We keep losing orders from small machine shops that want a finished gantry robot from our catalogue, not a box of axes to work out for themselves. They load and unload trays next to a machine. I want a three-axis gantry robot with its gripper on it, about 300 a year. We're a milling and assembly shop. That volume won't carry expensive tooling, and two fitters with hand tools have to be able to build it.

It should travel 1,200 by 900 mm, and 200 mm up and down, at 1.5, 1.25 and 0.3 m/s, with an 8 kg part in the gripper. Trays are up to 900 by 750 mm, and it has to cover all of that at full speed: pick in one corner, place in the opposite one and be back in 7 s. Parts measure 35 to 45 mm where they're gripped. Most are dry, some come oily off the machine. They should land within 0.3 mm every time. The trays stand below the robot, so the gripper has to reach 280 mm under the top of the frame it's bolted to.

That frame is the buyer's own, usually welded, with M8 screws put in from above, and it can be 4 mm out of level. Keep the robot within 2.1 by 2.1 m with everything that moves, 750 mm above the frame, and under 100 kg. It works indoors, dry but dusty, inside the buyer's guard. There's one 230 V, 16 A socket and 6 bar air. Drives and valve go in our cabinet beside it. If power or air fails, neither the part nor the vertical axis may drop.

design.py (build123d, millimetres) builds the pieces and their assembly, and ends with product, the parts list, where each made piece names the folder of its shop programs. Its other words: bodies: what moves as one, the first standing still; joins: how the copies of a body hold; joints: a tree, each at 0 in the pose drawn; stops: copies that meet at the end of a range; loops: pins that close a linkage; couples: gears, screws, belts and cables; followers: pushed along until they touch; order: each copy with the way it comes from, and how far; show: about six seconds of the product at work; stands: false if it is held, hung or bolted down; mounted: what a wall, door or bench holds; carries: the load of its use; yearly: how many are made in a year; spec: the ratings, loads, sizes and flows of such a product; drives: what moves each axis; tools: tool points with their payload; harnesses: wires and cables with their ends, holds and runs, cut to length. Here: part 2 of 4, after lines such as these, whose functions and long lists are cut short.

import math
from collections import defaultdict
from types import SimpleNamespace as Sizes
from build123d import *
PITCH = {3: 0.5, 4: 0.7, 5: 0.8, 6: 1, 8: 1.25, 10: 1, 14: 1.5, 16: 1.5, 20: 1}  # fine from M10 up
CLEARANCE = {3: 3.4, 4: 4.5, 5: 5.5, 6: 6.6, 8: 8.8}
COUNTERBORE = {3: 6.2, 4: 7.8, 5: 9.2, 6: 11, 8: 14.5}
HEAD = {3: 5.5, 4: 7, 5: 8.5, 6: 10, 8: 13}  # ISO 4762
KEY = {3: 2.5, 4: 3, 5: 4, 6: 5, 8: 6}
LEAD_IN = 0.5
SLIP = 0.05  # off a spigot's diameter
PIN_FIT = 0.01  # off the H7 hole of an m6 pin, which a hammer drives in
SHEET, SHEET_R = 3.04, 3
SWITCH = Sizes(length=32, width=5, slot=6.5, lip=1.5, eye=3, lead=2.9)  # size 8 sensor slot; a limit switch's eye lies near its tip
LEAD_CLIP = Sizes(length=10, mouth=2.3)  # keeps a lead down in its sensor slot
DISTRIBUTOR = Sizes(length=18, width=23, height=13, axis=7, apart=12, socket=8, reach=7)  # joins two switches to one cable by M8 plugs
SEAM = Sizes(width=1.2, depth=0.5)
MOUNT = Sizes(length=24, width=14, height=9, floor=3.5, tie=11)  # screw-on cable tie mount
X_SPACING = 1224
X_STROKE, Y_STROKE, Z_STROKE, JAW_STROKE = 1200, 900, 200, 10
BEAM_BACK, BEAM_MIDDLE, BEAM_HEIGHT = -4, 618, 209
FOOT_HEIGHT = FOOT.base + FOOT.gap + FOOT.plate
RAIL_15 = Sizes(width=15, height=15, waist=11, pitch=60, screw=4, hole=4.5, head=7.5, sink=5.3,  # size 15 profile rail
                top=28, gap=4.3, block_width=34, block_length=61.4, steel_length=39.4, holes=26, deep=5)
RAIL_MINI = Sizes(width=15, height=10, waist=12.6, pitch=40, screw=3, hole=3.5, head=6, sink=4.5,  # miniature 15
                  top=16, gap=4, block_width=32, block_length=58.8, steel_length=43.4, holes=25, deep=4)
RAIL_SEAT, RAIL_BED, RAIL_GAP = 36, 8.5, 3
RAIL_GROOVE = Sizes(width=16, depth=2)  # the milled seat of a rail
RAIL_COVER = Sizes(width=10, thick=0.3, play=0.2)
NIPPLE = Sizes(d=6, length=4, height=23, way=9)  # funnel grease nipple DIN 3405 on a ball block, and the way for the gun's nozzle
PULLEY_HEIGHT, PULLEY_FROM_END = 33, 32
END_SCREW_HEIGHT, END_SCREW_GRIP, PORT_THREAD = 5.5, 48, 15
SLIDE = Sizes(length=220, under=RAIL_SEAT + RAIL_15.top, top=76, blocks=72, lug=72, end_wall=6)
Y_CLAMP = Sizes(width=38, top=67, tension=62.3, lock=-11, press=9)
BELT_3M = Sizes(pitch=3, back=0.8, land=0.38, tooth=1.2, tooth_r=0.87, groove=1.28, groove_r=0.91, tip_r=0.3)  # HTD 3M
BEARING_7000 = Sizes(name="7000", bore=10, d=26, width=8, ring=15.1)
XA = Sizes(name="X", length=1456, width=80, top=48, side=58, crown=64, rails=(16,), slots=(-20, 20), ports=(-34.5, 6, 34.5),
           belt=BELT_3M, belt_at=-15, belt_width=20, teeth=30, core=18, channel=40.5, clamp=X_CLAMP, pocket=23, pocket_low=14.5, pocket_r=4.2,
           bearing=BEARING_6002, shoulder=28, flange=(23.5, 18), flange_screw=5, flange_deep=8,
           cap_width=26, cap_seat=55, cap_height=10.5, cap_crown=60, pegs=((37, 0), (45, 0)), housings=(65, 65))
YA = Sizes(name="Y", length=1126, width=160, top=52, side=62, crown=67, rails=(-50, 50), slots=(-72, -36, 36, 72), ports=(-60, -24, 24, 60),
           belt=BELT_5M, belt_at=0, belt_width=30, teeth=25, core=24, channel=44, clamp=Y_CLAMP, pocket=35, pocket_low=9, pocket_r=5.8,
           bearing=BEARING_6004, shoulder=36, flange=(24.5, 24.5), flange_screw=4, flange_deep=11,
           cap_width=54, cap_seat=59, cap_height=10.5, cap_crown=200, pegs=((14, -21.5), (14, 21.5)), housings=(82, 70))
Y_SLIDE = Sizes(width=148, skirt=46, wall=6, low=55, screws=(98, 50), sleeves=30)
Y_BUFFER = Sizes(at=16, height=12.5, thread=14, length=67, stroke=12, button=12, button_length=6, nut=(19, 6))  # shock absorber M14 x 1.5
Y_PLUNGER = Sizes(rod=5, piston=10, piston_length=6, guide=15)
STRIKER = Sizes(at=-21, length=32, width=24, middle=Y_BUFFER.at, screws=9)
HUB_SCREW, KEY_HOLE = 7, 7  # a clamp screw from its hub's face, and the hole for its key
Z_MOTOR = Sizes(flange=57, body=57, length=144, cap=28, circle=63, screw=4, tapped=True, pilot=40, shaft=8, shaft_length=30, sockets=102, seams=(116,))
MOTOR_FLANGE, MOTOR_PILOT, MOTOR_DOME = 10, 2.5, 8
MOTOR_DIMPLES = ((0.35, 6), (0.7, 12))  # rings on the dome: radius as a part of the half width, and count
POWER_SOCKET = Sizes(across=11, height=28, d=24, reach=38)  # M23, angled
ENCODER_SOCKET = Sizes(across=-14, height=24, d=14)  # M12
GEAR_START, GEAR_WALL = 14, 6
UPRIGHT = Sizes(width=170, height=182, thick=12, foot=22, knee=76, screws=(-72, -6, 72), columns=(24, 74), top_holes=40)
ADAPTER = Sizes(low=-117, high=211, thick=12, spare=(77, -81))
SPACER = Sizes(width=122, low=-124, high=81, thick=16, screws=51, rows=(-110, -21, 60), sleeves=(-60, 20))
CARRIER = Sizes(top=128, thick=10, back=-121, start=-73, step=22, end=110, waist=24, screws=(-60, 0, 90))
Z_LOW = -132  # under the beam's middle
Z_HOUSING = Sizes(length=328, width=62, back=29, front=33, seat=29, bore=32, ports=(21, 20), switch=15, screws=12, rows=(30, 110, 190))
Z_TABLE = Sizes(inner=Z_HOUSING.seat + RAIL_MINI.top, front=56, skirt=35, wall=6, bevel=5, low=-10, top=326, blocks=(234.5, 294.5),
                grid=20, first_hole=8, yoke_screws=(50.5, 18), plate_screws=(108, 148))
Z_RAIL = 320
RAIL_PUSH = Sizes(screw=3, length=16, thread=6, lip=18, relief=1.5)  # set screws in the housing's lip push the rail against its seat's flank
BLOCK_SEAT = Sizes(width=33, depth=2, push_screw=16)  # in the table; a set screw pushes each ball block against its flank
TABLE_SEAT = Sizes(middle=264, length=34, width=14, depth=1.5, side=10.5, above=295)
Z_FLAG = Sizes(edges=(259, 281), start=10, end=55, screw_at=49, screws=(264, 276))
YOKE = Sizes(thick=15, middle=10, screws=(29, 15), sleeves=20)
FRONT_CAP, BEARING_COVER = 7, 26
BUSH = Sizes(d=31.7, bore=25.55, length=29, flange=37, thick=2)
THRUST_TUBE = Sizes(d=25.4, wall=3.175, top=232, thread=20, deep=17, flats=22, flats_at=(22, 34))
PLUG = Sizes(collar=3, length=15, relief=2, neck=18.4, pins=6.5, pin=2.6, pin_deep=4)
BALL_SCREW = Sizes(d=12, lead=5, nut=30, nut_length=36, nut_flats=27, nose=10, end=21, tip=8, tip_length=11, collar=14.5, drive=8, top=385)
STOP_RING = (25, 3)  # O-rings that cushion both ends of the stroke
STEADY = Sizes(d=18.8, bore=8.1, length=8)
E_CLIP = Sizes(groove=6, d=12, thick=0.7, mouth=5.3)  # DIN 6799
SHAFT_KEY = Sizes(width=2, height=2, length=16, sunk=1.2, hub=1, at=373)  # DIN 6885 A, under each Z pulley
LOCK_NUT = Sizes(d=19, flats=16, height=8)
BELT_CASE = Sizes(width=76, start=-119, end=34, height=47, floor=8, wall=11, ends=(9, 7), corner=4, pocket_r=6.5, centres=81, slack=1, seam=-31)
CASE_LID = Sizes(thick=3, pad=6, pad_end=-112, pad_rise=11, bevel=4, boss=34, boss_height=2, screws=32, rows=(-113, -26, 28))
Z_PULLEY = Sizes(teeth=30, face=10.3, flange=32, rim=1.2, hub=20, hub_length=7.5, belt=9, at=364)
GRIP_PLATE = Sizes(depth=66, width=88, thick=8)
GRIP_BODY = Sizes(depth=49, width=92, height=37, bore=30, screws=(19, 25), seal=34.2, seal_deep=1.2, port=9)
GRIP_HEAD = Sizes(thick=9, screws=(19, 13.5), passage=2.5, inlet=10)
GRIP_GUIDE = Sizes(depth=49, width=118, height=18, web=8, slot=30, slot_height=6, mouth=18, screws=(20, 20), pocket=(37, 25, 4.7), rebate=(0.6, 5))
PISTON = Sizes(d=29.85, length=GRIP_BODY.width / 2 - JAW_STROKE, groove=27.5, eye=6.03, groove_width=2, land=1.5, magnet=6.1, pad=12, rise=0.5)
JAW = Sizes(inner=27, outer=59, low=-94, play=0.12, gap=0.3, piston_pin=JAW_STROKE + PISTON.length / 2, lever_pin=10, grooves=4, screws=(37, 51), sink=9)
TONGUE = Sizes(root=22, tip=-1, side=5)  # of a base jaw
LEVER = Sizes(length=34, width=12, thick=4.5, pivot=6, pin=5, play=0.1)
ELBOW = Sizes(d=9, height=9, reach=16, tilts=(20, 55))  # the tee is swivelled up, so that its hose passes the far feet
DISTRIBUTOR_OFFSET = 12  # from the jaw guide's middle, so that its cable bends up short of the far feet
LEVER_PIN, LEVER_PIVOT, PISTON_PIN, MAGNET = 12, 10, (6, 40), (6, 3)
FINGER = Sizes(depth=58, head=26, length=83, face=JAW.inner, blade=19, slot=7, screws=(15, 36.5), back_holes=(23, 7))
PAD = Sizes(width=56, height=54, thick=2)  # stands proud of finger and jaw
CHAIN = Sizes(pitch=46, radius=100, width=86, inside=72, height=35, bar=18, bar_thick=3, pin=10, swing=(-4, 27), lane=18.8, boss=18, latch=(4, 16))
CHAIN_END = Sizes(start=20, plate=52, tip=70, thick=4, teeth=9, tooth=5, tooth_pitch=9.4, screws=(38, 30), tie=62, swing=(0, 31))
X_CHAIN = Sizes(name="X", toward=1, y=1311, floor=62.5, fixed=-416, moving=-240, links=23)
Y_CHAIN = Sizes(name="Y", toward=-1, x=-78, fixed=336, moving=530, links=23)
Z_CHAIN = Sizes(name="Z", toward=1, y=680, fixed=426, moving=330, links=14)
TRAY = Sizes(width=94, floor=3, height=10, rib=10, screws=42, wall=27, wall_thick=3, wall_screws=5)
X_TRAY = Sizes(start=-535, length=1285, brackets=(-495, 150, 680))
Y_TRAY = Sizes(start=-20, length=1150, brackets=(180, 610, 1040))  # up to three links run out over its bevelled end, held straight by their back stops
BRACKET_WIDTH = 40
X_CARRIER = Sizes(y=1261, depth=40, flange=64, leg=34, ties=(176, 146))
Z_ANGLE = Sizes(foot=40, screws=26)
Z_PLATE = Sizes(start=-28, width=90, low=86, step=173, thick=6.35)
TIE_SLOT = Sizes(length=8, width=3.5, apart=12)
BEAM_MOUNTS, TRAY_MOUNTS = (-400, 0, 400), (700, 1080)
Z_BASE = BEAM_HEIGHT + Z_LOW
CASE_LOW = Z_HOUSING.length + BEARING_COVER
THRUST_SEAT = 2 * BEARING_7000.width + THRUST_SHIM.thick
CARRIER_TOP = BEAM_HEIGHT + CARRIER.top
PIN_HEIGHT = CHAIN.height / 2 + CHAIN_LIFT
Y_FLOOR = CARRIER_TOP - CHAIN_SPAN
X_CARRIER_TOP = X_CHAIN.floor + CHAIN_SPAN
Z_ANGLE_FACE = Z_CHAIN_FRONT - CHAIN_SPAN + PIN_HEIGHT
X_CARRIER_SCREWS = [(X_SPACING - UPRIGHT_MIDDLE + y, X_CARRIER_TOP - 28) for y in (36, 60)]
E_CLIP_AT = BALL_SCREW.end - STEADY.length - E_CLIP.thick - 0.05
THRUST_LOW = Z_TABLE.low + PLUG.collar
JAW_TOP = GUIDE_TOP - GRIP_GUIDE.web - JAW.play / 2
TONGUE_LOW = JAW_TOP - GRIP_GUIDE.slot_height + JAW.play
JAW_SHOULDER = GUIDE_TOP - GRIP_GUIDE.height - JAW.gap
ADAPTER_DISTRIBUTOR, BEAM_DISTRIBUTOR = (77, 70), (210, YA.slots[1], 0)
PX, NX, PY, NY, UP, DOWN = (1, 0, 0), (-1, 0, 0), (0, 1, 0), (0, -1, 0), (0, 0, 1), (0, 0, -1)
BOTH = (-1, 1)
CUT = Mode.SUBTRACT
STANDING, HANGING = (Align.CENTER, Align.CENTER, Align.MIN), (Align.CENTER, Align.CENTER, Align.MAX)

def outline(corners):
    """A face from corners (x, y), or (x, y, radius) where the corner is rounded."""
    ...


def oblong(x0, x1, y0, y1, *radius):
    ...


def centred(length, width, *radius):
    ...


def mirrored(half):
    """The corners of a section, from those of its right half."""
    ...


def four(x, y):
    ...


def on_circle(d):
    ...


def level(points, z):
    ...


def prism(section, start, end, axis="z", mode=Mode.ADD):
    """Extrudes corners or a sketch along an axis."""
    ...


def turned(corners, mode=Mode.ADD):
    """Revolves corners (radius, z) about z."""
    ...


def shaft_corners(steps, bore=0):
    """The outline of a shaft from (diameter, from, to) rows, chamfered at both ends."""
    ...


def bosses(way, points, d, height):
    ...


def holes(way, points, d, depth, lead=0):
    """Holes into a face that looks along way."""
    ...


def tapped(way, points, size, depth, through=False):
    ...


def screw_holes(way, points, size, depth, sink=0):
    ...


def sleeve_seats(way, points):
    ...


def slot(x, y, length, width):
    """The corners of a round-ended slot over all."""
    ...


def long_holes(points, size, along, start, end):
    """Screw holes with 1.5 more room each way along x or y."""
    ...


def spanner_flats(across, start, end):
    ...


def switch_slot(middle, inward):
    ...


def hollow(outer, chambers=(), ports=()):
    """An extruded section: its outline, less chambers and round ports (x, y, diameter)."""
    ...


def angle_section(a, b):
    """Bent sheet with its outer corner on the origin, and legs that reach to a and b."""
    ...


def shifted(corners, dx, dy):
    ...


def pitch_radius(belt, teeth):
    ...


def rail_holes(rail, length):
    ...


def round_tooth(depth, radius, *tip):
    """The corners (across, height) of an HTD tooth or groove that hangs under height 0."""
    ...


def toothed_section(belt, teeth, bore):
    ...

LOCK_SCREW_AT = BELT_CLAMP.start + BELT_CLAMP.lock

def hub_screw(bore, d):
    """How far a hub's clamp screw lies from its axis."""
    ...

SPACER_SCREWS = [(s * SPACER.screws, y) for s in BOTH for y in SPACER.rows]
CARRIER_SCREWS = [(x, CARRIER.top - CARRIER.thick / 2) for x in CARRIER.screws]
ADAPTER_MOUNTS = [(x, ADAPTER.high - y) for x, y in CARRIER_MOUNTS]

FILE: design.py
def make_adapter_plate():
    t = ADAPTER.thick
    with BuildPart() as plate:
        prism(oblong(-SLIDE.length / 2, SLIDE.length / 2, ADAPTER.low, ADAPTER.high, 2), 0, t)
        screw_holes(UP, level(four(*Y_SLIDE.screws), t), 6, t, 6.5)
        screw_holes(UP, level(CARRIER_SCREWS, t), 5, t, 5.5)
        tapped(UP, level(SPACER_SCREWS, t), 6, t, through=True)
        tapped(UP, level([(s * ADAPTER.spare[0], ADAPTER.spare[1]) for s in BOTH] + ADAPTER_MOUNTS + [ADAPTER_DISTRIBUTOR], t), 5, t, through=True)
        holes(UP, [(s * LOCK_SCREW_AT, Y_CLAMP.lock, t) for s in BOTH], CLEARANCE[8], t)  # a key reaches the belt clamps' lock screws through these
        sleeve_seats(DOWN, [(s * Y_SLIDE.sleeves, 0, 0) for s in BOTH])
        sleeve_seats(UP, [(0, y, t) for y in SPACER.sleeves])
    return plate.part


Z_HOUSING_SCREWS = [(s * Z_HOUSING.screws, Z_LOW + z) for s in BOTH for z in Z_HOUSING.rows]


def make_spacer_plate():
    t = SPACER.thick
    with BuildPart() as plate:
        prism(oblong(-SPACER.width / 2, SPACER.width / 2, SPACER.low, SPACER.high, 2), 0, t)
        screw_holes(UP, level(SPACER_SCREWS, t), 6, t, 6.5)
        screw_holes(DOWN, level(Z_HOUSING_SCREWS, 0), 5, t, 8)
        sleeve_seats(DOWN, [(0, y, 0) for y in SPACER.sleeves])
    return plate.part


# ================================================================ Z slide

Z_PORTS = four(*Z_HOUSING.ports)
Z_BLOCK_POINTS = [(y, z + dz) for z in Z_TABLE.blocks for y, dz in four(RAIL_MINI.holes / 2, RAIL_MINI.holes / 2)]
Z_RAIL_POINTS = [(Z_HOUSING.seat, 0, Z_HOUSING.length / 2 + z) for z in rail_holes(RAIL_MINI, Z_RAIL)]
Z_RAIL_GROOVE = (-RAIL_MINI.width / 2, RAIL_GROOVE.width - RAIL_MINI.width / 2)
RAIL_PUSH_POINTS = [(x + RAIL_GROOVE.depth / 2, Z_HOUSING.width / 2, z) for x, _, z in Z_RAIL_POINTS]
Z_BLOCK_GROOVE = (-RAIL_MINI.block_width / 2, BLOCK_SEAT.width - RAIL_MINI.block_width / 2)
BLOCK_PUSH_POINTS = [((Z_TABLE.skirt + Z_TABLE.inner) / 2, Z_HOUSING.width / 2, z) for z in Z_TABLE.blocks]
Z_BACK_POINTS = [(-Z_HOUSING.back, y, z - Z_LOW) for y, z in Z_HOUSING_SCREWS]
Z_FLAG_POINTS = [(Z_FLAG.screw_at, Z_HOUSING.width / 2, z) for z in Z_FLAG.screws]
LID_SCREWS = [(s * CASE_LID.screws, y) for y in CASE_LID.rows for s in BOTH]


def z_section():
    h, p, w = Z_HOUSING, RAIL_PUSH, Z_HOUSING.width / 2
    half = [(-h.back, -w, 2), (-18, -w), (-17, -w + 0.8), (8, -w + 0.8), (9, -w), *switch_slot((h.switch, -w), (0, 1)), (h.front, -w, 1),
            (h.front, -p.lip, 0.8)]
    raw, floor, edge = h.seat + RAIL_GROOVE.depth, h.seat - p.relief, RAIL_MINI.width / 2 - LEAD_IN
    bed = [(raw, -p.lip, 0.8), (raw, edge - RAIL_GROOVE.depth, 0.8), (floor, edge + p.relief, 0.8), (floor, p.lip, 0.8)]  # relieved for the set screws
    chambers = [oblong(-14, 8, s * 19, s * 27, 2) for s in BOTH]
    return hollow(half + bed + [(x, -y, *r) for x, y, *r in reversed(half)], chambers, [(0, 0, h.bore), *((x, y, 4 - PITCH[4]) for x, y in Z_PORTS)])


def make_z_housing():
    wall = Z_HOUSING.width / 2 - RAIL_PUSH.lip
    with BuildPart() as housing:
        prism(z_section(), 0, Z_HOUSING.length)
        prism(oblong(Z_HOUSING.seat, Z_HOUSING.front, *Z_RAIL_GROOVE), 0, Z_HOUSING.length, mode=CUT)
        tapped(UP, level(Z_PORTS, Z_HOUSING.length), 4, PORT_THREAD, through=True)
        tapped(DOWN, level(Z_PORTS, 0), 4, PORT_THREAD, through=True)
        tapped(PX, Z_RAIL_POINTS, RAIL_MINI.screw, 8)
        screw_holes(PY, RAIL_PUSH_POINTS, RAIL_PUSH.screw, wall - RAIL_PUSH.thread)
        tapped(PY, RAIL_PUSH_POINTS, RAIL_PUSH.screw, wall, through=True)
        tapped(NX, Z_BACK_POINTS, 5, 10)
    return housing.part


def table_section():
    t, w = Z_TABLE, Z_HOUSING.width / 2
    half = [(t.inner - BLOCK_SEAT.depth, -w + t.wall, 1), (t.skirt, -w + t.wall, 1), (t.skirt, -w, 1), (t.front - t.bevel / 2, -w, 1), (t.front, -w + t.bevel, 1)]
    return outline(half + [(x, -y, r) for x, y, r in reversed(half)])


def make_z_table():
    t, thick = Z_TABLE, Z_TABLE.front - Z_TABLE.inner
    grid = [(0, t.low + t.first_hole + k * t.grid) for k in range(5)] + [(s * 11, t.low + t.first_hole + 3 * t.grid) for s in BOTH]
    seat = TABLE_SEAT
    with BuildPart() as table:
        prism(table_section(), t.low, t.top)
        prism(oblong(t.skirt, t.inner, *Z_BLOCK_GROOVE), t.low, t.top, mode=CUT)
        prism(slot(0, seat.middle, seat.width, seat.length), t.front - seat.depth, t.front, "x", CUT)
        tapped(PX, [(t.front, 0, z) for z in (seat.middle - t.grid / 2, seat.middle + t.grid / 2, seat.above)], 6, thick, through=True)
        tapped(PX, [(t.front, s * seat.side, seat.middle) for s in BOTH], 4, thick, through=True)
        tapped(PY, Z_FLAG_POINTS, 4, 8)
        tapped(PY, BLOCK_PUSH_POINTS, 4, t.wall, through=True)
        screw_holes(PX, [(t.front, y, z) for y, z in Z_BLOCK_POINTS], 3, thick, 4.5)
        tapped(PX, [(t.front, y, z) for y, z in grid], 6, thick, through=True)
        tapped(PX, [(t.front, 0, z) for z in t.plate_screws], 4, thick, through=True)
        tapped(DOWN, [(t.yoke_screws[0], s * t.yoke_screws[1], t.low) for s in BOTH], 5, 13)
    return table.part


def make_z_flag():  # works the Z switches
    with BuildPart() as flag:
        prism(oblong(Z_FLAG.start, Z_FLAG.end, *Z_FLAG.edges, 1), 0, SHEET)
        screw_holes(UP, [(x, z, SHEET) for x, _, z in Z_FLAG_POINTS], 4, SHEET)
    return flag.part


TOOL_SCREWS = four(*YOKE.screws)


def make_yoke():
    with BuildPart() as yoke:
        prism(oblong(-Z_HOUSING.back, Z_TABLE.front, -Z_HOUSING.width / 2, Z_HOUSING.width / 2, 2), 0, YOKE.thick)
        screw_holes(DOWN, [(0, 0, 0)], 8, YOKE.thick, 8.5)
        screw_holes(DOWN, [(Z_TABLE.yoke_screws[0], s * Z_TABLE.yoke_screws[1], 0) for s in BOTH], 5, YOKE.thick, 5.5)
        tapped(DOWN, level(shifted(TOOL_SCREWS, YOKE.middle, 0), 0), 4, YOKE.thick, through=True)
        sleeve_seats(DOWN, [(YOKE.middle, s * YOKE.sleeves, 0) for s in BOTH])
    return yoke.part


def make_front_cap():
    with BuildPart() as cap:
        prism(oblong(-Z_HOUSING.back, Z_HOUSING.front, -Z_HOUSING.width / 2, Z_HOUSING.width / 2, 2), 0, FRONT_CAP)
        holes(UP, [(0, 0, FRONT_CAP)], 26, FRONT_CAP)
        holes(UP, [(0, 0, FRONT_CAP)], BUSH.flange + 0.5, BUSH.thick)
        screw_holes(DOWN, level(Z_PORTS, 0), 4, FRONT_CAP, 4.2)
    return cap.part


BUSH_STEPS = [(BUSH.flange, -BUSH.thick, 0), (BUSH.d, 0, BUSH.length)]
PLUG_STEPS = [(STOP_RING[0], -PLUG.collar, 0), (PLUG.neck, 0, PLUG.relief), (THRUST_TUBE.thread, PLUG.relief, PLUG.length)]
STEADY_STEPS = [(STEADY.d, 0, STEADY.length)]


def make_guide_bush():
    with BuildPart() as bush:
        turned(shaft_corners(BUSH_STEPS, BUSH.bore))
    return bush.part


def make_screw_steady():  # carries the ball screw's free end inside the thrust tube
    with BuildPart() as steady:
        turned(shaft_corners(STEADY_STEPS, STEADY.bore))
    return steady.part


def make_thrust_tube():
    t, length = THRUST_TUBE, THRUST_TUBE.top - THRUST_LOW
    with BuildPart() as tube:
        turned(oblong(t.d / 2 - t.wall, t.d / 2, 0, length))
        tapped(DOWN, [(0, 0, 0)], t.thread, t.deep, through=True)
        tapped(UP, [(0, 0, length)], t.thread, t.deep, through=True)
        spanner_flats(t.flats, *t.flats_at)
    return tube.part


def make_tube_plug():
    with BuildPart() as plug:
        turned(shaft_corners(PLUG_STEPS, 8))
        holes(DOWN, [(s * PLUG.pins, 0, -PLUG.collar) for s in BOTH], PLUG.pin, PLUG.pin_deep)  # for a pin spanner
    return plug.part


def make_bearing_cover():
    with BuildPart() as cover:
        prism(oblong(-Z_HOUSING.back, BELT_CASE.width / 2, -Z_HOUSING.width / 2, Z_HOUSING.width / 2, 2), 0, BEARING_COVER)
        holes(UP, [(0, 0, BEARING_COVER)], 21, BEARING_COVER)
        holes(UP, [(0, 0, BEARING_COVER)], BEARING_7000.d, THRUST_SEAT, LEAD_IN)  # H7
        screw_holes(UP, level(Z_PORTS, BEARING_COVER), 4, BEARING_COVER)
    return cover.part


Z_MOTOR_SCREWS = shifted(on_circle(Z_MOTOR.circle), 0, -BELT_CASE.centres)


def make_belt_case():
    c, w = BELT_CASE, BELT_CASE.width / 2
    with BuildPart() as case:
        prism(oblong(-w, w, c.start, c.end, c.corner), 0, c.height)
        prism(oblong(-w + c.wall, w - c.wall, c.start + c.ends[0], c.end - c.ends[1], c.pocket_r), c.floor, c.height, mode=CUT)
        holes(UP, [(0, 0, c.floor)], 22, c.floor)
        screw_holes(UP, level(Z_PORTS, c.floor), 4, c.floor)
        for x, y, width in [(0, -c.centres, Z_MOTOR.pilot + 0.2), *((x, y, CLEARANCE[4]) for x, y in Z_MOTOR_SCREWS)]:
            prism(slot(x, y, width, width + 2 * c.slack), 0, c.floor, mode=CUT)  # the motor slides to tension the belt
        tapped(UP, level(LID_SCREWS, c.height), 4, 11)
        for s in BOTH:
            prism(shifted(centred(2 * SEAM.depth, SEAM.width), s * w, c.seam), 0, c.height, mode=CUT)
        holes(NX, [(-w, y, Z_PULLEY.at - CASE_LOW + Z_PULLEY.hub_length / 2) for y in (0, -c.centres)], 5, c.wall)  # for the set screws' key
    return case.part


def make_case_lid():
    c, w, l = BELT_CASE, BELT_CASE.width / 2, CASE_LID
    top, radius = l.thick + l.pad, (w * w + l.pad_rise ** 2) / (2 * l.pad_rise)
    with BuildPart() as step:
        prism(oblong(-w, w, c.start, l.pad_end + 3 * l.pad_rise), l.thick, top)
        with Locations((0, l.pad_end + radius, top)):
            Cone(radius, radius - l.bevel, l.bevel, align=HANGING, mode=CUT)
        holes(UP, [(0, l.pad_end + radius, top - l.bevel)], 2 * radius, l.pad)
    with BuildPart() as lid:
        prism(oblong(-w, w, c.start, c.end, c.corner), 0, top)
        add(step.part, mode=CUT)
        bosses(UP, [(0, 0, top)], l.boss, l.boss_height)
        screw_holes(UP, level(LID_SCREWS, top), 4, top, l.pad)
    return lid.part


# ================================================================ Gripper

PIN_SLOT = slot(0, JAW.piston_pin - JAW_STROKE / 2, PISTON_PIN[0] + 0.6, JAW_STROKE + PISTON_PIN[0] + 0.6)  # it stays between its piston's seals
PIN_SLOTS = [[(x, s * y, r) for x, y, r in PIN_SLOT] for s in BOTH]
GUIDE_DISTRIBUTOR = (-GRIP_GUIDE.depth / 2, -DISTRIBUTOR_OFFSET, -GRIP_GUIDE.web - GRIP_GUIDE.slot_height / 2)
HEAD_SCREWS = four(*GRIP_HEAD.screws)


def make_gripper_plate():
    t = GRIP_PLATE.thick
    with BuildPart() as plate:
        prism(centred(GRIP_PLATE.depth, GRIP_PLATE.width, 2), 0, t)
        screw_holes(UP, level(TOOL_SCREWS, t), 4, t)
        screw_holes(UP, level(four(*GRIP_BODY.screws), t), 4, t, 4.5)
        sleeve_seats(UP, [(0, s * YOKE.sleeves, t) for s in BOTH])
    return plate.part


def make_gripper_cylinder():
    b = GRIP_BODY
    with BuildPart() as body:
        prism(centred(b.depth, b.width), -b.height / 2, b.height / 2)
        holes(PY, [(0, b.width / 2, 0)], b.bore, b.width)
        for s in BOTH:
            holes((0, s, 0), [(0, s * b.width / 2, 0)], b.seal, b.seal_deep)
            holes((0, s, 0), [(0, s * (b.width / 2 - b.seal_deep), 0)], b.bore, 1, LEAD_IN)
            tapped((0, s, 0), [(x, s * b.width / 2, z) for x, z in HEAD_SCREWS], 3, 8)
        tapped(UP, level(four(*b.screws), b.height / 2), 4, 8)
        tapped(DOWN, level(four(*GRIP_GUIDE.screws), -b.height / 2), 3, 8)
        for corners in PIN_SLOTS:  # their edges in the bore are rounded, so that the seals go in unharmed
            prism(corners, -b.height / 2, 0, mode=CUT)
        holes(DOWN, [(0, 0, -b.height / 2)], LEVER.pivot + LEVER.play, LEVER_PIVOT - GRIP_GUIDE.web + LEVER.play)  # bears the pivot's upper end
        tapped(NX, [(-b.depth / 2, 0, b.port)], 5, 6)  # air port M5 between the pistons, which opens the jaws
        holes(NX, [(-b.depth / 2, 0, b.port)], GRIP_HEAD.passage, b.depth / 2)
        for start, width in ((0, SWITCH.width), (SWITCH.lip, SWITCH.slot)):  # size 8 sensor slot
            prism(oblong(start - b.depth / 2, SWITCH.slot - b.depth / 2, -width / 2, width / 2), -b.width / 2, b.width / 2, "y", CUT)
    return body.part


def make_end_head():
    b, h = GRIP_BODY, GRIP_HEAD
    with BuildPart() as head:
        prism(centred(b.depth, b.height, 1), 0, h.thick)
        screw_holes(UP, level(HEAD_SCREWS, h.thick), 3, h.thick, 4)
        holes(DOWN, [(-h.inlet, 0, 0)], h.passage, (h.thick + h.passage) / 2 + 0.2)
        holes(NX, [(-b.depth / 2, 0, h.thick / 2)], h.passage, b.depth / 2 - h.inlet + 2)
        tapped(NX, [(-b.depth / 2, 0, h.thick / 2)], 5, 6)  # air port M5, which shuts the jaws
    return head.part


def piston_corners():
    """A pad on each face ends the stroke, and leaves the air a way in."""
    p, end = PISTON, PISTON.length / 2
    half = [(0, end), (p.pad / 2, end), (p.pad / 2 + p.rise, end - p.rise), (p.d / 2 - LEAD_IN, end - p.rise), (p.d / 2, end - p.rise - LEAD_IN)]
    return [(r, -z) for r, z in half] + half[::-1]


SEAL_AT = PISTON.length / 2 - PISTON.rise - PISTON.land - PISTON.groove_width / 2
SEAL_GROOVES = [(s * SEAL_AT - PISTON.groove_width / 2, s * SEAL_AT + PISTON.groove_width / 2) for s in BOTH]


def make_piston():
    p = PISTON
    with BuildPart() as piston:
        turned(piston_corners())
        for groove in SEAL_GROOVES:
            turned(oblong(p.groove / 2, p.d, *groove), CUT)
        holes(PY, [(0, p.d / 2, 0)], p.eye, p.d)
        holes(NX, [(-p.d / 2, 0, 0)], p.magnet, 4)
    return piston.part


def make_jaw_guide():
    g = GRIP_GUIDE
    with BuildPart() as guide:
        prism(centred(g.depth, g.width, 1), -g.height, 0)
        prism(centred(g.slot, g.width), -g.web - g.slot_height, -g.web, mode=CUT)
        prism(centred(g.mouth, g.width), -g.height, -g.web, mode=CUT)
        prism(centred(*g.pocket[:2], 4), -g.pocket[2], 0, mode=CUT)  # the lever's room
        for corners in (*PIN_SLOTS, *(slot(s * JAW.lever_pin, 0, LEVER.pin + 1, JAW_STROKE + LEVER.pin + 1) for s in BOTH)):
            prism(corners, -g.web, 0, mode=CUT)
        holes(UP, [(0, 0, 0)], LEVER.pivot - PIN_FIT, g.web)
        screw_holes(DOWN, level(four(*g.screws), -g.height), 3, g.height, 4)
        for s in BOTH:
            prism(oblong(s * (g.depth / 2 - g.rebate[0]), s * g.depth, -g.width, g.width), -g.rebate[1], 0, mode=CUT)
        tapped(NX, [GUIDE_DISTRIBUTOR], 5, (g.depth - g.slot) / 2, through=True)
    return guide.part


def make_lever():  # rocks between the jaws' pins, so that they move alike; a centred grip leaves it unloaded
    with BuildPart() as lever:
        prism(slot(0, 0, LEVER.length, LEVER.width), 0, LEVER.thick)
        holes(UP, [(0, 0, LEVER.thick)], LEVER.pivot + LEVER.play, LEVER.thick)
        for s in BOTH:
            prism(slot(s * (JAW.lever_pin + 0.6), 0, LEVER.pin + 2, LEVER.pin + LEVER.play), 0, LEVER.thick, mode=CUT)
    return lever.part


JAW_SCREWS = [(0, y) for y in JAW.screws]


def make_base_jaw():
    g, j, t = GRIP_GUIDE, JAW, TONGUE
    w, thick = (g.slot - j.play) / 2, JAW_TOP - JAW_SHOULDER
    with BuildPart() as jaw:
        prism(oblong(-g.mouth / 2 + j.gap, g.mouth / 2 - j.gap, t.root, j.outer), JAW_SHOULDER, JAW_TOP)
        prism([(w, t.tip, 1), (w, j.outer), (-w, j.outer), (-w, t.root, 1), (t.side, t.root, 3.5), (t.side, t.tip, 1)], TONGUE_LOW, JAW_TOP)
        holes(UP, [(0, j.piston_pin, JAW_TOP)], PISTON_PIN[0] - PIN_FIT, thick)
        holes(UP, [(j.lever_pin, JAW_STROKE / 2, JAW_TOP)], LEVER.pin - PIN_FIT, g.slot_height)
        tapped(UP, level(JAW_SCREWS, JAW_TOP), 6, thick, through=True)
    return jaw.part


def make_top_jaw():
    j, outer = JAW, JAW.outer
    with BuildPart() as jaw:
        prism(oblong(-GRIP_GUIDE.depth / 2, GRIP_GUIDE.depth / 2, j.inner, outer), j.low, JAW_SHOULDER)
        screw_holes(DOWN, level(JAW_SCREWS, j.low), 6, JAW_SHOULDER - j.low, j.sink)
        for s in BOTH:
            prism(slot(s * j.grooves, (j.low + JAW_SHOULDER) / 2, 4.5, 26), outer - 1, outer, "y", CUT)
            tapped(DOWN, [(s * FINGER.screws[0], FINGER.screws[1], j.low)], 4, 12)
    return jaw.part


FINGER_GRIP, FINGER_LINE = 26, (-FINGER.length, -FINGER.head - 6)


def make_finger():
    f, outer = FINGER, JAW.outer
    back = f.face + f.blade
    with BuildPart() as finger:
        prism([(f.face, 0), (f.face, -f.length, 1), (back, -f.length, 1), (back, -f.head, 4.2), (outer, -f.head), (outer, 0)], -f.depth / 2, f.depth / 2, "x")
        prism(slot(f.face + f.blade / 2, -(f.length + f.head) / 2, f.slot, f.length - f.head - 9), -f.depth / 2, f.depth / 2, "x", CUT)
        screw_holes(DOWN, [(s * f.screws[0], f.screws[1], -f.length) for s in BOTH], 4, f.length, f.length - FINGER_GRIP)
        prism(shifted(centred(SEAM.width, 2 * SEAM.depth), 0, back), *FINGER_LINE, mode=CUT)
        holes(PY, [(s * f.back_holes[0], outer, -f.back_holes[1]) for s in BOTH], COUNTERBORE[4], 4)
        for s in BOTH:
            tapped((s, 0, 0), [(s * f.depth / 2, y, -f.head / 2) for y in (back - 10, back)], 4, 6)
    return finger.part


def make_finger_pad():
    with BuildPart() as pad:
        prism(centred(PAD.width, PAD.height, 3), 0, PAD.thick)
    return pad.part


# ================================================================ Trays and chain carriers

def tray_section():
    t, w = TRAY, TRAY.width / 2
    return outline([(-2, -t.height, 0.5), (2, -t.height, 0.5), (2, -t.floor, 1), (w - t.rib, -t.floor, 1), (w - t.rib, -t.height, 0.5), (w, -t.height, 0.5), (w, 0, 0.5),
                    (-w, 0, 0.5), (-w, -t.height, 0.5), (t.rib - w, -t.height, 0.5), (t.rib - w, -t.floor, 1), (-2, -t.floor, 1)])


def wall_screws(tray):
    return [25 + k * (tray.length - 50) / (TRAY.wall_screws - 1) for k in range(TRAY.wall_screws)]


def tray_plank(tray, chain_screws, mounts=()):
    """Runs along x from 0, with its floor on z = 0 and the guide wall on its +y edge."""
    with BuildPart() as plank:
        prism(tray_section(), 0, tray.length, "x")
        screw_holes(UP, [(chain_screws, s * CHAIN_END.screws[1], 0) for s in BOTH], 4, TRAY.floor)
        tapped(UP, [(x - tray.start, s * TRAY.screws, 0) for x in tray.brackets for s in BOTH], 4, TRAY.height, through=True)
        tapped(PY, [(x, TRAY.width / 2, -TRAY.height / 2) for x in wall_screws(tray)], 4, 6.2)
        if mounts:
            screw_holes(UP, [(x - tray.start, s * CHAIN.lane, 0) for x in mounts for s in BOTH], 5, TRAY.floor)
    return plank.part


def make_x_tray():
    return tray_plank(X_TRAY, X_CHAIN.fixed - CHAIN_END.screws[0] - X_TRAY.start)


def make_y_tray():
    with BuildPart() as tray:
        add(tray_plank(Y_TRAY, Y_CHAIN.fixed + CHAIN_END.screws[0] - Y_TRAY.start, TRAY_MOUNTS))
        prism([(0, -TRAY.height), (TRAY.height, 0), (0, 0)], -TRAY.width, TRAY.width, "y", CUT)  # leads the links back on
    return tray.part


def guide_wall(tray):
    with BuildPart() as wall:
        prism(oblong(0, tray.length, -TRAY.height, TRAY.wall, 2), 0, TRAY.wall_thick)
        long_holes([(x, -TRAY.height / 2) for x in wall_screws(tray)], 4, "x", 0, TRAY.wall_thick)  # the plastic grows more with heat than its tray
    return wall.part


def make_x_guide_wall():
    return guide_wall(X_TRAY)


def make_y_guide_wall():
    return guide_wall(Y_TRAY)


X_TRAY_OUT, X_TRAY_RISE = X_CHAIN.y - X_SPACING, X_CHAIN.floor - TRAY.height - FOOT_HEIGHT
X_BRACKET = Sizes(start=-32, web=62, end=X_TRAY_OUT + TRAY.width / 2 + 3)
Y_BRACKET = Sizes(reach=BEAM_BACK - Y_CHAIN.x + TRAY.width / 2 + 3, height=60)
Y_BRACKET_LOW = Y_FLOOR - TRAY.height - SHEET


def make_x_tray_bracket():
    b, outer = X_BRACKET, SHEET_R + SHEET
    with BuildPart() as bracket:
        prism([(b.start, -SHEET), (b.web + SHEET, -SHEET, outer), (b.web + SHEET, X_TRAY_RISE - SHEET, SHEET_R), (b.end, X_TRAY_RISE - SHEET),
               (b.end, X_TRAY_RISE), (b.web, X_TRAY_RISE, outer), (b.web, 0, SHEET_R), (b.start, 0)], -BRACKET_WIDTH / 2, BRACKET_WIDTH / 2, "x")
        screw_holes(UP, [(0, y, 0) for y in XA.slots], 5, SHEET)
        screw_holes(UP, [(0, X_TRAY_OUT + TRAY.screws, X_TRAY_RISE)], 4, SHEET)
    return bracket.part


def make_y_tray_bracket():
    with BuildPart() as bracket:
        prism(angle_section(-Y_BRACKET.reach, Y_BRACKET.height), -BRACKET_WIDTH / 2, BRACKET_WIDTH / 2, "y")
        screw_holes(PX, [(0, s * 10, BEAM_HEIGHT + YA.slots[1] - Y_BRACKET_LOW) for s in BOTH], 5, SHEET)
        screw_holes(DOWN, [(Y_CHAIN.x - BEAM_BACK + s * TRAY.screws, 0, 0) for s in BOTH], 4, SHEET)
    return bracket.part


X_CARRIER_FRONT = BEAM_BACK - UPRIGHT.thick
X_CARRIER_REAR = X_CHAIN.moving - CHAIN_END.plate - X_CARRIER_FRONT
X_SHELF_END = X_CHAIN.y + CHAIN.width / 2 - X_CARRIER.y
X_CARRIER_TIES = [(X_CARRIER_REAR + X_CARRIER.leg / 2, z - X_CARRIER_TOP) for z in X_CARRIER.ties]


def x_carrier_web():
    """The flat web of the X chain's carrier, (x, z) from the top of its front end."""
    bend, c, low = SHEET + SHEET_R, X_CARRIER, X_CARRIER_TIES[1][1] - 14
    return [(-bend, -bend - 4), (X_CARRIER_REAR + c.leg + 4, -bend - 4), (X_CARRIER_REAR + c.leg, -bend), (X_CARRIER_REAR, -bend), (X_CARRIER_REAR, low, 3),
            (X_CARRIER_REAR + c.leg, low, 3), (X_CARRIER_REAR + c.leg, -bend - c.depth, 8), (-bend, -bend - c.depth)]


def make_x_chain_carrier():
    bend, c = SHEET + SHEET_R, X_CARRIER
    with BuildPart() as carrier:
        prism(x_carrier_web(), 0, SHEET, "y")
        prism(shifted(angle_section(-bend - 1, -c.flange), 0, SHEET), -bend - c.depth, -bend - 4)
        prism(angle_section(X_SHELF_END, -bend - 1), X_CARRIER_REAR, X_CARRIER_REAR + c.leg, "x")
        screw_holes(PX, [(0, y - c.y, z - X_CARRIER_TOP) for y, z in X_CARRIER_SCREWS], 6, SHEET)
        screw_holes(UP, [(X_CHAIN.moving - CHAIN_END.screws[0] - X_CARRIER_FRONT, X_CHAIN.y - c.y + s * CHAIN_END.screws[1], 0) for s in BOTH], 4, SHEET)
        for x, z in X_CARRIER_TIES:
            for s in BOTH:
                prism(slot(x, z + s * TIE_SLOT.apart / 2, TIE_SLOT.length, TIE_SLOT.width), 0, SHEET, "y", CUT)
    return carrier.part


Z_ANGLE_SCREWS = [(Z_ANGLE_FACE + Z_ANGLE.screws, Z_CHAIN.y - BEAM_MIDDLE + s * CHAIN_END.screws[1]) for s in BOTH]
STRIKER_SCREWS = [(BEAM_BACK + STRIKER.middle, STRIKER.at + s * STRIKER.screws) for s in BOTH]


def make_y_chain_carrier():
    """Its top lies on z = 0; x counts as in the robot, y from the Y slide's middle."""
    c, front = CARRIER, BEAM_BACK + SLIDE.top
    with BuildPart() as carrier:
        prism([(c.back, c.start, 3), (front, c.start), (front, c.end), (c.waist, c.end, 3), (c.waist, c.step, 10), (c.back, c.step, 3)], -c.thick, 0)
        tapped(PX, [(front, y, -c.thick / 2) for y in c.screws], 5, 12)
        tapped(UP, [(Y_CHAIN.x + s * CHAIN_END.screws[1], Y_CHAIN.moving + CHAIN_END.screws[0] - BEAM_MIDDLE, 0) for s in BOTH], 4, c.thick, through=True)
        tapped(UP, level(Z_ANGLE_SCREWS, 0), 5, c.thick, through=True)
        screw_holes(UP, level(STRIKER_SCREWS, 0), 5, c.thick, 5.2)
    return carrier.part


Z_ANGLE_HEIGHT = Z_CHAIN.fixed - CHAIN_END.start - CARRIER_TOP


def make_z_chain_angle():
    with BuildPart() as angle:
        prism(angle_section(Z_ANGLE.foot, Z_ANGLE_HEIGHT), -CHAIN.width / 2, CHAIN.width / 2, "y")
        screw_holes(DOWN, [(Z_ANGLE.screws, s * CHAIN_END.screws[1], 0) for s in BOTH], 5, SHEET)
        screw_holes(NX, [(0, s * CHAIN_END.screws[1], Z_CHAIN.fixed - CHAIN_END.screws[0] - CARRIER_TOP) for s in BOTH], 4, SHEET)
    return angle.part


Z_PLATE_TIE = (Z_CHAIN.y - BEAM_MIDDLE - CHAIN.lane + 4, Z_PLATE.low + 16)


def make_z_chain_plate():
    """Flat; x runs along the beam from the Z slide's middle, y up from the Z housing's lower end."""
    p, middle, pivot = Z_PLATE, Z_CHAIN.y - BEAM_MIDDLE, Z_CHAIN.moving - Z_BASE
    left, right, top = middle - CHAIN.width / 2, middle + CHAIN.width / 2, pivot - CHAIN_END.start
    with BuildPart() as plate:
        prism([(p.start, p.low, 2), (p.start + p.width, p.low, 2), (p.start + p.width, p.step + 12, 3), (right, p.step + 12, 2), (right, top, 2), (left, top, 2),
               (left, p.step, 3), (p.start, p.step, 2)], 0, p.thick)
        screw_holes(UP, [(0, y, p.thick) for y in Z_TABLE.plate_screws], 4, p.thick)
        tapped(UP, [(middle + s * CHAIN_END.screws[1], pivot - CHAIN_END.screws[0], p.thick) for s in BOTH], 4, p.thick, through=True)
        holes(UP, [(Z_PLATE_TIE[0] + s * TIE_SLOT.apart / 2, Z_PLATE_TIE[1], p.thick) for s in BOTH], CLEARANCE[4], p.thick)  # for a cable tie
    return plate.part


# ================================================================ Bought parts

def hexagon(flats, start, end, mode=Mode.ADD):
    r = flats / math.sqrt(3)
    prism([(r * math.cos(k * math.pi / 3), r * math.sin(k * math.pi / 3)) for k in range(6)], start, end, mode=mode)


def make_cap_screw(size, length):
    r, edge = HEAD[size] / 2, size / 10
    with BuildPart() as screw:
        turned([(0, -length), (size / 2 - edge, -length), (size / 2, edge - length), (size / 2, 0), (r, 0), (r, size - edge), (r - edge, size), (0, size)])
        hexagon(KEY[size], 0.45 * size, size, CUT)
    return screw.part


def make_button_screw(length):
    with BuildPart() as screw:
        turned([(0, -length), (1.6, -length), (2, 0.4 - length), (2, 0), (3.8, 0), (3.8, 0.4), (3.2, 1.3), (1.8, 2.2), (0, 2.2)])
        hexagon(2.5, 0.9, 2.2, CUT)
    return screw.part


def make_foot_bolt():
    with BuildPart() as bolt:
        hexagon(13, 0, 5.3)
        bosses(DOWN, [(0, 0, 0)], 8, 50)
    return bolt.part


def make_nut(size, flats, height):
    with BuildPart() as nut:
        hexagon(flats, 0, height)
        holes(UP, [(0, 0, height)], size, height)
    return nut.part

def make_lock_nut():
    n = LOCK_NUT
    with BuildPart() as nut:
        turned(shaft_corners([(BEARING_7000.ring, 0, 1), (n.d, 1, n.height)], BEARING_7000.bore))
        prism(centred(n.flats, n.flats), 0, n.height, mode=Mode.INTERSECT)
        holes(PX, [(n.flats / 2, 0, n.height / 2 + 0.5)], 3, 1)  # its locking screw
    return nut.part


def make_e_clip():
    with BuildPart() as clip:
        turned(oblong(E_CLIP.groove / 2, E_CLIP.d / 2, 0, E_CLIP.thick))
        prism(oblong(0, E_CLIP.d, -E_CLIP.mouth / 2, E_CLIP.mouth / 2), 0, E_CLIP.thick, mode=CUT)
    return clip.part


def make_ring(bore, d, height):
    with BuildPart() as ring:
        turned(oblong(bore / 2, d / 2, 0, height))
    return ring.part


def make_inner_ring(bearing):
    return make_ring(bearing.bore, bearing.ring, bearing.width)


def make_outer_ring(bearing):
    """With its balls and seals, which lie a little under its faces."""
    inner, lip, r, w = bearing.ring / 2 + 0.05, (bearing.d - bearing.ring + bearing.bore) / 2, bearing.d / 2, bearing.width
    with BuildPart() as ring:
        turned([(inner, 0.3), (lip, 0.3), (lip, 0), (r, 0), (r, w), (lip, w), (lip, w - 0.3), (inner, w - 0.3)])
    return ring.part


def make_circlip(bearing):
    r = bearing.d / 2
    with BuildPart() as clip:
        turned(oblong(r - 2.2, bearing.groove / 2, 0, bearing.clip))
        bosses(UP, [(r - 3.2, s * 5.5, 0) for s in BOTH], 4.4, bearing.clip)
        holes(DOWN, [(r - 3.2, s * 5.5, 0) for s in BOTH], 2.5, bearing.clip)
        prism(oblong(0, bearing.d, -3.2, 3.2), 0, bearing.clip, mode=CUT)
    return clip.part


def make_o_ring(bore, cord):
    with BuildPart() as ring:
        Torus((bore + cord) / 2, cord / 2)
    return ring.part


def make_pin(d, length):
    with BuildPart() as pin:
        Cylinder(d / 2, length, align=STANDING)
        chamfer(pin.edges().filter_by(GeomType.CIRCLE), min(d / 10, length / 15))
    return pin.part


def make_slot_nut(size):
    with BuildPart() as nut:
        prism(mirrored([(3.5, -5), (5.3, -3.2), (5.3, 0), (2.95, 0), (2.95, 0.9)]), -6, 11, "x")
        with Locations((8.9, 0, -4.7)):
            Sphere(1.5)
        holes(UP, [(0, 0, 1)], size, 7)
    return nut.part


def rail_section(rail, play=0.0):
    w, n, h = rail.width / 2 + play, rail.waist / 2 + play, rail.height
    return mirrored([(w, -play), (w, 0.45 * h), (n, 0.58 * h), (n, 0.68 * h), (w, 0.8 * h), (w, 0.95 * h + play), (w - 0.05 * h, h + play)])


def make_rail(rail, length):
    points = [(x, 0, rail.height) for x in rail_holes(rail, length)]
    with BuildPart() as bar:
        prism(rail_section(rail), -length / 2, length / 2, "x")
        holes(UP, points, rail.hole, rail.height)
        holes(UP, points, rail.head, rail.sink)
        if rail is RAIL_15:
            prism(centred(length, RAIL_COVER.width + RAIL_COVER.play), rail.height - RAIL_COVER.thick, rail.height, mode=CUT)
    return bar.part


def make_rail_cover(axis):
    with BuildPart() as strip:
        prism(centred(axis.length - 2 * RAIL_GAP, RAIL_COVER.width), RAIL_15.height - RAIL_COVER.thick, RAIL_15.height)
    return strip.part


def make_ball_block(rail):
    with BuildPart() as block:
        prism(centred(rail.steel_length, rail.block_width), rail.gap, rail.top)
        prism(centred(rail.block_length, rail.block_width - 1), rail.gap, rail.top - 0.8)  # return caps and wipers
        prism(rail_section(rail, 0.08), -rail.block_length, rail.block_length, "x", CUT)
        holes(UP, level(four(rail.holes / 2, rail.holes / 2), rail.top), rail.screw, rail.deep)
        if rail is RAIL_15:  # the Z slide's guide and screw are greased for life
            bosses(PX, [(rail.block_length / 2, 0, NIPPLE.height)], NIPPLE.d, NIPPLE.length)
            holes(PX, [(rail.block_length / 2 + NIPPLE.length, 0, NIPPLE.height)], 2, 2, 1)
    return block.part


def make_belt(belt, teeth, centres, width):
    """Lies round pulleys at x = 0 and x = centres."""
    r = pitch_radius(belt, teeth)
    land = r - belt.land
    tooth = outline([(land + 0.2 + height, across, *radius) for across, height, *radius in round_tooth(belt.tooth + 0.2, belt.tooth_r)])
    angles = [a for k in range(-teeth, teeth) if abs(a := 360 * (k + 0.5) / teeth) <= 90]
    with BuildPart() as loop:
        with BuildSketch(Pos(centres / 2, 0)):
            SlotCenterToCenter(centres, 2 * (r + belt.back))
            SlotCenterToCenter(centres, 2 * land, mode=CUT)
        extrude(amount=width / 2, both=True)
        extrude([end * Rot(0, 0, a) * tooth for end in (Rot(0, 0, 180), Pos(centres, 0)) for a in angles], amount=width / 2, both=True)
    return loop.part


def pulley_places(axis):
    return [s * (axis.length / 2 + length - PULLEY_FROM_END) for s, length in zip(BOTH, axis.housings)]


def make_axis_belt(axis):
    rear, front = pulley_places(axis)
    return make_belt(axis.belt, axis.teeth, front - rear, axis.belt_width)


def make_z_pulley():
    p, low, key = Z_PULLEY, Z_PULLEY.hub_length + Z_PULLEY.rim, SHAFT_KEY
    top = low + p.face + p.rim
    with BuildPart() as wheel:
        turned(shaft_corners([(p.hub, 0, p.hub_length), (p.flange, p.hub_length, low), (p.hub, low, low + p.face), (p.flange, low + p.face, top)], BALL_SCREW.drive))
        prism(toothed_section(BELT_3M, p.teeth, BALL_SCREW.drive), low, low + p.face)
        prism(oblong(-key.width / 2, key.width / 2, 0, BALL_SCREW.drive / 2 + key.hub), 0, top, mode=CUT)
        holes(PY, [(0, p.hub / 2, p.hub_length / 2)], 4, p.hub / 2 - 2)
    return wheel.part


KEY_SEAT = BALL_SCREW.drive / 2 - SHAFT_KEY.sunk


def key_outline(middle):
    return slot(0, middle, SHAFT_KEY.width, SHAFT_KEY.length)


def make_shaft_key():
    with BuildPart() as key:
        prism(key_outline(0), 0, SHAFT_KEY.height)
    return key.part


def make_set_screw(length, size=4):
    with BuildPart() as screw:
        turned([(0, -length), (size / 2 - 0.45, -length), (size / 2, 0.5 - length), (size / 2, 0), (0, 0)])
        hexagon(size / 2, -2, 0, CUT)
    return screw.part


def clamp_hub(way, z, bore, d, deep):
    """The bore, slit and clamp screw of a hub whose face lies at z and looks along way."""
    x, level_ = hub_screw(bore, d), z - way[2] * HUB_SCREW
    holes(way, [(0, 0, z)], bore, deep)
    prism(oblong(0, d, -0.75, 0.75), *sorted((z, z - way[2] * 13)), mode=CUT)
    holes(PY, [(x, d / 2, level_)], 0.45 * (d - bore), d / 2 - 3)
    bosses(PY, [(x, -3, level_)], 0.2 * (d - bore), 6)
    bosses(PY, [(x, 3, level_)], 0.36 * (d - bore), 2.5)


def make_coupling(c):
    """Two slit clamp hubs with an elastomer star between their jaws."""
    middle = c.length / 2
    with BuildPart() as coupling:
        turned(shaft_corners([(c.hub, 0, middle - 2), (c.hub - 3, middle - 2, middle + 2), (c.d, middle + 2, c.length)]))
        clamp_hub(DOWN, 0, c.bores[0], c.hub, c.deep)
        clamp_hub(UP, c.length, c.bores[1], c.d, c.deep)
    return coupling.part


def gear_radii(g):
    ring = g.d / 2 - GEAR_WALL
    return ring, ring / (g.ratio - 1)


def make_gearbox_case(g):
    m, top = g.motor, g.length + g.adapter
    with BuildPart() as case:
        turned(shaft_corners([(g.pilot - SLIP, -3, 0), (g.d, 0, g.length + 1)]))
        prism(centred(m.flange, m.flange, 4), g.length, top)
        turned([(0, -3), (g.shaft / 2 + 0.05, -3), (g.shaft / 2 + 0.05, GEAR_START), (gear_radii(g)[0], GEAR_START), (gear_radii(g)[0], g.length - 1),
                (m.shaft / 2 + 7.05, g.length - 1), (m.shaft / 2 + 7.05, top - 3), (m.pilot / 2, top - 3), (m.pilot / 2, top), (0, top)], CUT)
        holes(DOWN, level(on_circle(g.circle), 0), g.screw, 11)
        holes(UP, level(on_circle(m.circle), top), m.screw, 12)
        holes(NY, [(-(m.shaft + 7) / 2, -m.flange / 2, top - 11)], 8, m.flange / 2)  # for the clamp hub's key
    return case.part


def make_planet_carrier(g):
    ring, sun = gear_radii(g)
    with BuildPart() as carrier:
        turned(shaft_corners([(g.shaft, -g.shaft_length, GEAR_START + 0.1), (2 * ring - 2, GEAR_START + 0.1, GEAR_START + 5)]))
        with Locations((0, 0, GEAR_START + 4)):
            with PolarLocations((ring + sun) / 2, 3):
                Cylinder((ring - sun) / 2 - 0.2, g.length - GEAR_START - 5.1, align=STANDING)
    return carrier.part


def make_sun_wheel(g):
    m, top = g.motor, g.length + g.adapter
    with BuildPart() as sun:
        turned(shaft_corners([(2 * gear_radii(g)[1], GEAR_START + 5.2, g.length - 1.05), (m.shaft + 14, g.length - 1.05, top - 4)]))
        clamp_hub(UP, top - 4, m.shaft, m.shaft + 14, m.shaft_length - 4)
    return sun.part


def rotor_steps(m, play=0.0):
    """Shaft, magnet stack, and the disc of the encoder or brake."""
    stack, disc = m.length - m.cap - 12, m.length - m.cap + 6
    rows = [(m.shaft, -m.shaft_length, 20), (m.body / 2, 20, stack), (m.shaft, stack, disc), (m.body / 2, disc, disc + 6)]
    return [(d + 2 * play, a - play * (-1) ** (k + 1), b + play * (-1) ** (k + 1)) for k, (d, a, b) in enumerate(rows)]


def make_motor(m):
    w, p, e = m.body / 2, POWER_SOCKET, ENCODER_SOCKET
    crown, key, notch = m.length + MOTOR_DOME / 2, max(3.2, 0.65 * KEY[m.screw]), m.circle / math.sqrt(8) - HEAD[m.screw] / 2 - 2
    with BuildPart() as motor:
        prism(centred(m.body, m.body, 7), 0, crown)
        with BuildSketch(Plane.XZ):
            with BuildLine():
                TangentArc((0, crown), (1.5 * w, crown - MOTOR_DOME), tangent=(1, 0))
                Polyline((1.5 * w, crown - MOTOR_DOME), (1.5 * w, 0), (0, 0), (0, crown))
            make_face()
        revolve(axis=Axis.Z, mode=Mode.INTERSECT)
        holes(UP, level(on_circle(m.circle - 15), m.length + MOTOR_DOME), 5, 1.5 * MOTOR_DOME)  # the cover's screws
        for share, count in MOTOR_DIMPLES:
            with Locations((0, 0, crown)), PolarLocations(share * w, count):
                Cylinder(1, 0.8 + MOTOR_DOME * (share / 1.5) ** 2, align=HANGING, mode=CUT)
        for seam in m.seams:
            prism(hollow(centred(m.flange + 2, m.flange + 2), [centred(m.body - 1.2, m.body - 1.2, 6.4)]), seam, seam + 0.8, mode=CUT)
        flutes = [Rot(0, 0, a) * outline(oblong(w - 0.8, w + 1, y * w - 0.9, y * w + 0.9)) for a in (0, 90, 180, 270) for y in (-0.55, -0.2, 0.2, 0.55)]
        keyways = [Rot(0, 0, a) * outline(oblong(m.circle / 2 - key, m.circle, -key, key, 3)) for a in (45, 135, 225, 315)]
        notches = [Rot(0, 0, a) * outline(oblong(notch, m.body, notch, m.body, 6)) for a in (0, 90, 180, 270)]
        for faces, length in ((flutes, m.length), (keyways, m.length), (notches, 36)):
            extrude([Pos(0, 0, MOTOR_FLANGE) * face for face in faces], amount=length, dir=UP, mode=CUT)
        prism(centred(m.flange, m.flange, 4), 0, MOTOR_FLANGE)
        bosses(DOWN, [(0, 0, 0)], m.pilot - SLIP, MOTOR_PILOT)
        holes(DOWN, level(on_circle(m.circle), 0), m.screw if m.tapped else CLEARANCE[m.screw], MOTOR_FLANGE)
        turned([(0, -m.shaft_length), *((d / 2, z) for d, a, b in rotor_steps(m, 0.1) for z in (a, b)), (0, rotor_steps(m, 0.1)[-1][2])], CUT)
        prism(shifted(centred(25, 25, 3), p.across, m.sockets), w - 2, w + 4, "y")
        bosses(PY, [(p.across, w, m.sockets)], p.d - 4, p.height)
        bosses(DOWN, [(p.across, w + p.height, m.sockets + 12)], p.d, p.reach)
        bosses(DOWN, [(p.across, w + p.height, m.sockets)], p.d - 2, p.reach)
        bosses(PY, [(e.across, w - 2, m.sockets)], e.d + 4, 6)
        bosses(PY, [(e.across, w, m.sockets)], e.d, e.height - 8)
        bosses(PY, [(e.across, w, m.sockets)], e.d - 2, e.height)
    return motor.part


def make_rotor(m):
    with BuildPart() as rotor:
        turned(shaft_corners(rotor_steps(m)))
        if m is Z_MOTOR:
            prism(key_outline(CASE_LOW - SHAFT_KEY.at), -m.shaft, -KEY_SEAT, "y", CUT)
    return rotor.part


def make_ball_screw():
    s, seat, thread = BALL_SCREW, CASE_LOW - 2 * BEARING_7000.width, CASE_LOW + LOCK_NUT.height + 1
    with BuildPart() as screw:
        turned(shaft_corners([(s.tip, s.end - s.tip_length, s.end), (s.d, s.end, seat - 4), (s.collar, seat - 4, seat),
                              (BEARING_7000.bore, seat, thread), (s.drive, thread, s.top)]))
        turned(oblong(E_CLIP.groove / 2, s.tip, E_CLIP_AT, s.end - STEADY.length), CUT)
        prism(key_outline(SHAFT_KEY.at), -s.drive, -KEY_SEAT, "x", CUT)
    return screw.part


def make_ball_nut():
    s = BALL_SCREW
    with BuildPart() as nut:
        turned(shaft_corners([(THRUST_TUBE.thread, -s.nose, 0), (s.nut, 0, s.nut_length)], s.d))
        spanner_flats(s.nut_flats, s.nut_length / 2, s.nut_length)
    return nut.part


def make_y_buffer():
    """The shock absorber's threaded body; its nose lies on z = 0."""
    b, p = Y_BUFFER, Y_PLUNGER
    with BuildPart() as body:
        turned(shaft_corners([(b.thread, -b.length, 0)]))
        holes(UP, [(0, 0, 0)], p.rod + SLIP, p.guide)
        holes(UP, [(0, 0, -p.guide)], p.piston + SLIP, p.piston_length + b.stroke + 1)
        hexagon(KEY[8], -b.length, 4 - b.length, CUT)
    return body.part


def make_y_buffer_plunger():
    b, p = Y_BUFFER, Y_PLUNGER
    with BuildPart() as plunger:
        turned(shaft_corners([(p.piston, -p.guide - p.piston_length, -p.guide), (p.rod, -p.guide, b.stroke), (b.button, b.stroke, b.stroke + b.button_length)]))
    return plunger.part


def make_switch():
    """Lies flush in its slot; the lead leaves at its -x end."""
    with BuildPart() as switch:
        prism(centred(SWITCH.length, SWITCH.width, 1), -SWITCH.slot + 0.3, 0)
        holes(UP, [(-6, 0, 0)], 2.5, 1)
    return switch.part


def make_lead_clip():
    with BuildPart() as clip:
        prism(centred(LEAD_CLIP.length, SWITCH.width), -SWITCH.slot + 0.3, 0)
        holes(PX, [(LEAD_CLIP.length / 2, 0, -SWITCH.slot / 2)], SWITCH.lead, LEAD_CLIP.length)
        prism(centred(LEAD_CLIP.length, LEAD_CLIP.mouth), -SWITCH.slot / 2, 0, mode=CUT)
    return clip.part


DISTRIBUTOR_PORTS = {"trunk": (1, -1), "1": (-1, 0), "2": (1, 1)}  # the end and the side of each socket


def make_distributor():
    d = DISTRIBUTOR
    with BuildPart() as box:
        prism(centred(d.length, d.width, 1), 0, d.height)
        screw_holes(UP, [(0, 0, d.height)], 5, d.height)
        for end, side in DISTRIBUTOR_PORTS.values():
            bosses((end, 0, 0), [(end * d.length / 2, side * d.apart / 2, d.axis)], d.socket, d.reach)
    return box.part


def make_tie_mount():
    with BuildPart() as mount:
        prism(oblong(-MOUNT.width / 2, MOUNT.length - MOUNT.width / 2, -MOUNT.width / 2, MOUNT.width / 2, 2), 0, MOUNT.height)
        screw_holes(UP, [(0, 0, MOUNT.height)], 5, MOUNT.height, MOUNT.height - MOUNT.floor)
        prism(oblong(MOUNT.tie - 3.5, MOUNT.tie + 3.5, 3.5, 7), -MOUNT.width, MOUNT.width, "y", CUT)
    return mount.part


def make_air_fitting(*outlets):
    """An elbow or tee that swivels on its stud; the hoses leave along x, toward each of outlets (+1 or -1)."""
    e = ELBOW
    with BuildPart() as fitting:
        turned([(0, -4), (2.5, -4), (2.5, 0), (e.d / 2, 0), (e.d / 2, e.height + 5), (0, e.height + 5)])
        hexagon(10, 0, 4)
        for s in outlets:
            for d, start, end in ((e.d - 0.4, 0, e.reach - 2.2), (6.4, 0, e.reach), (e.d - 0.4, e.reach - 1.2, e.reach)):
                bosses((s, 0, 0), [(s * start, 0, e.height)], d, end - start)
            holes((s, 0, 0), [(s * e.reach, 0, e.height)], 4, e.reach)
        holes(DOWN, [(0, 0, -4)], 2.5, e.height + 4)
    return fitting.part


def cheek(outer):
    """How far the two faces of a link's inner or outer side plate lie from the chain's middle."""
    middle = (CHAIN.width + CHAIN.inside) / 4
    return (middle + 0.15, CHAIN.width / 2) if outer else (CHAIN.inside / 2, middle - 0.15)


def chain_pin(x):
    bosses(PY, [(x, cheek(False)[1], 0)], CHAIN.pin, 2.4)


def chain_eye(x):
    holes(NY, [(x, cheek(True)[0], 0)], CHAIN.pin + 0.3, 2.3)


def make_chain_link():
    c, h = CHAIN, CHAIN.height / 2
    with BuildPart() as link:
        prism(slot(c.pitch / 2, 0, c.pitch + c.height, c.height), c.inside / 2, c.width / 2, "y")
        holes(PY, [(0, c.width / 2, 0)], c.height + 1, c.width / 2 - cheek(False)[1])
        holes(NY, [(c.pitch, c.inside / 2, 0)], c.height + 1, cheek(True)[0] - c.inside / 2)
        chain_pin(0)
        chain_eye(c.pitch)
        holes(PY, [(c.pitch, c.width / 2, 0)], c.boss, 0.3)
        prism(shifted(centred(*c.latch), c.pitch / 2 + c.latch[0], 0), c.width / 2 - 0.6, c.width / 2, "y", CUT)
        mirror(about=Plane.XZ)
        for s in BOTH:
            prism(shifted(centred(c.bar, c.bar_thick), c.pitch / 2, s * (h - c.bar_thick / 2)), -c.inside / 2 + 0.2, c.inside / 2 - 0.2, "y")
            prism(shifted(centred(9, c.bar_thick), c.pitch / 2, s * (h - c.bar_thick / 2)), -c.inside / 2, c.inside / 2, "y")
    return link.part


def make_chain_end(eyes):
    """An end bracket with its comb for cable ties; it pivots on the origin and is screwed down toward -z."""
    e, h, w = CHAIN_END, CHAIN.height / 2, CHAIN.width / 2
    with BuildPart() as end:
        bosses(PY, [(0, cheek(eyes)[0], 0)], CHAIN.height, cheek(eyes)[1] - cheek(eyes)[0])
        prism([(0, 1 - h), (e.start, 1 - h), (e.start, -h), (e.plate, -h), (e.plate, 8 - h), (e.start, h - 1), (0, h - 1)], *cheek(eyes), "y")
        (chain_eye if eyes else chain_pin)(0)
        mirror(about=Plane.XZ)
        prism(oblong(e.start, e.plate, -w, w), -PIN_HEIGHT, e.thick - PIN_HEIGHT)
        for k in range(e.teeth):
            prism(shifted(oblong(e.plate - 4, e.tip, -e.tooth / 2, e.tooth / 2), 0, (k - e.teeth // 2) * e.tooth_pitch), 3 - PIN_HEIGHT, 6 - PIN_HEIGHT)
        screw_holes(DOWN, [(e.screws[0], s * e.screws[1], -PIN_HEIGHT) for s in BOTH], 4, e.thick)
    return end.part


# ================================================================ Putting it together
# All threads but those of the feet go in with medium threadlocker. Guides, ball screw, piston and jaws are greased.
# Pulley rims and the inner rings beside them are bonded to their shafts with retaining compound and activator, and cure for a day.

PLACES, BODIES, JOINS = defaultdict(list), defaultdict(list), []


def frame_at(origin, z=UP, x=None):
    return Plane(origin=origin, x_dir=x, z_dir=z).location


def rounded(vector):
    return [round(v, 3) + 0.0 for v in vector]
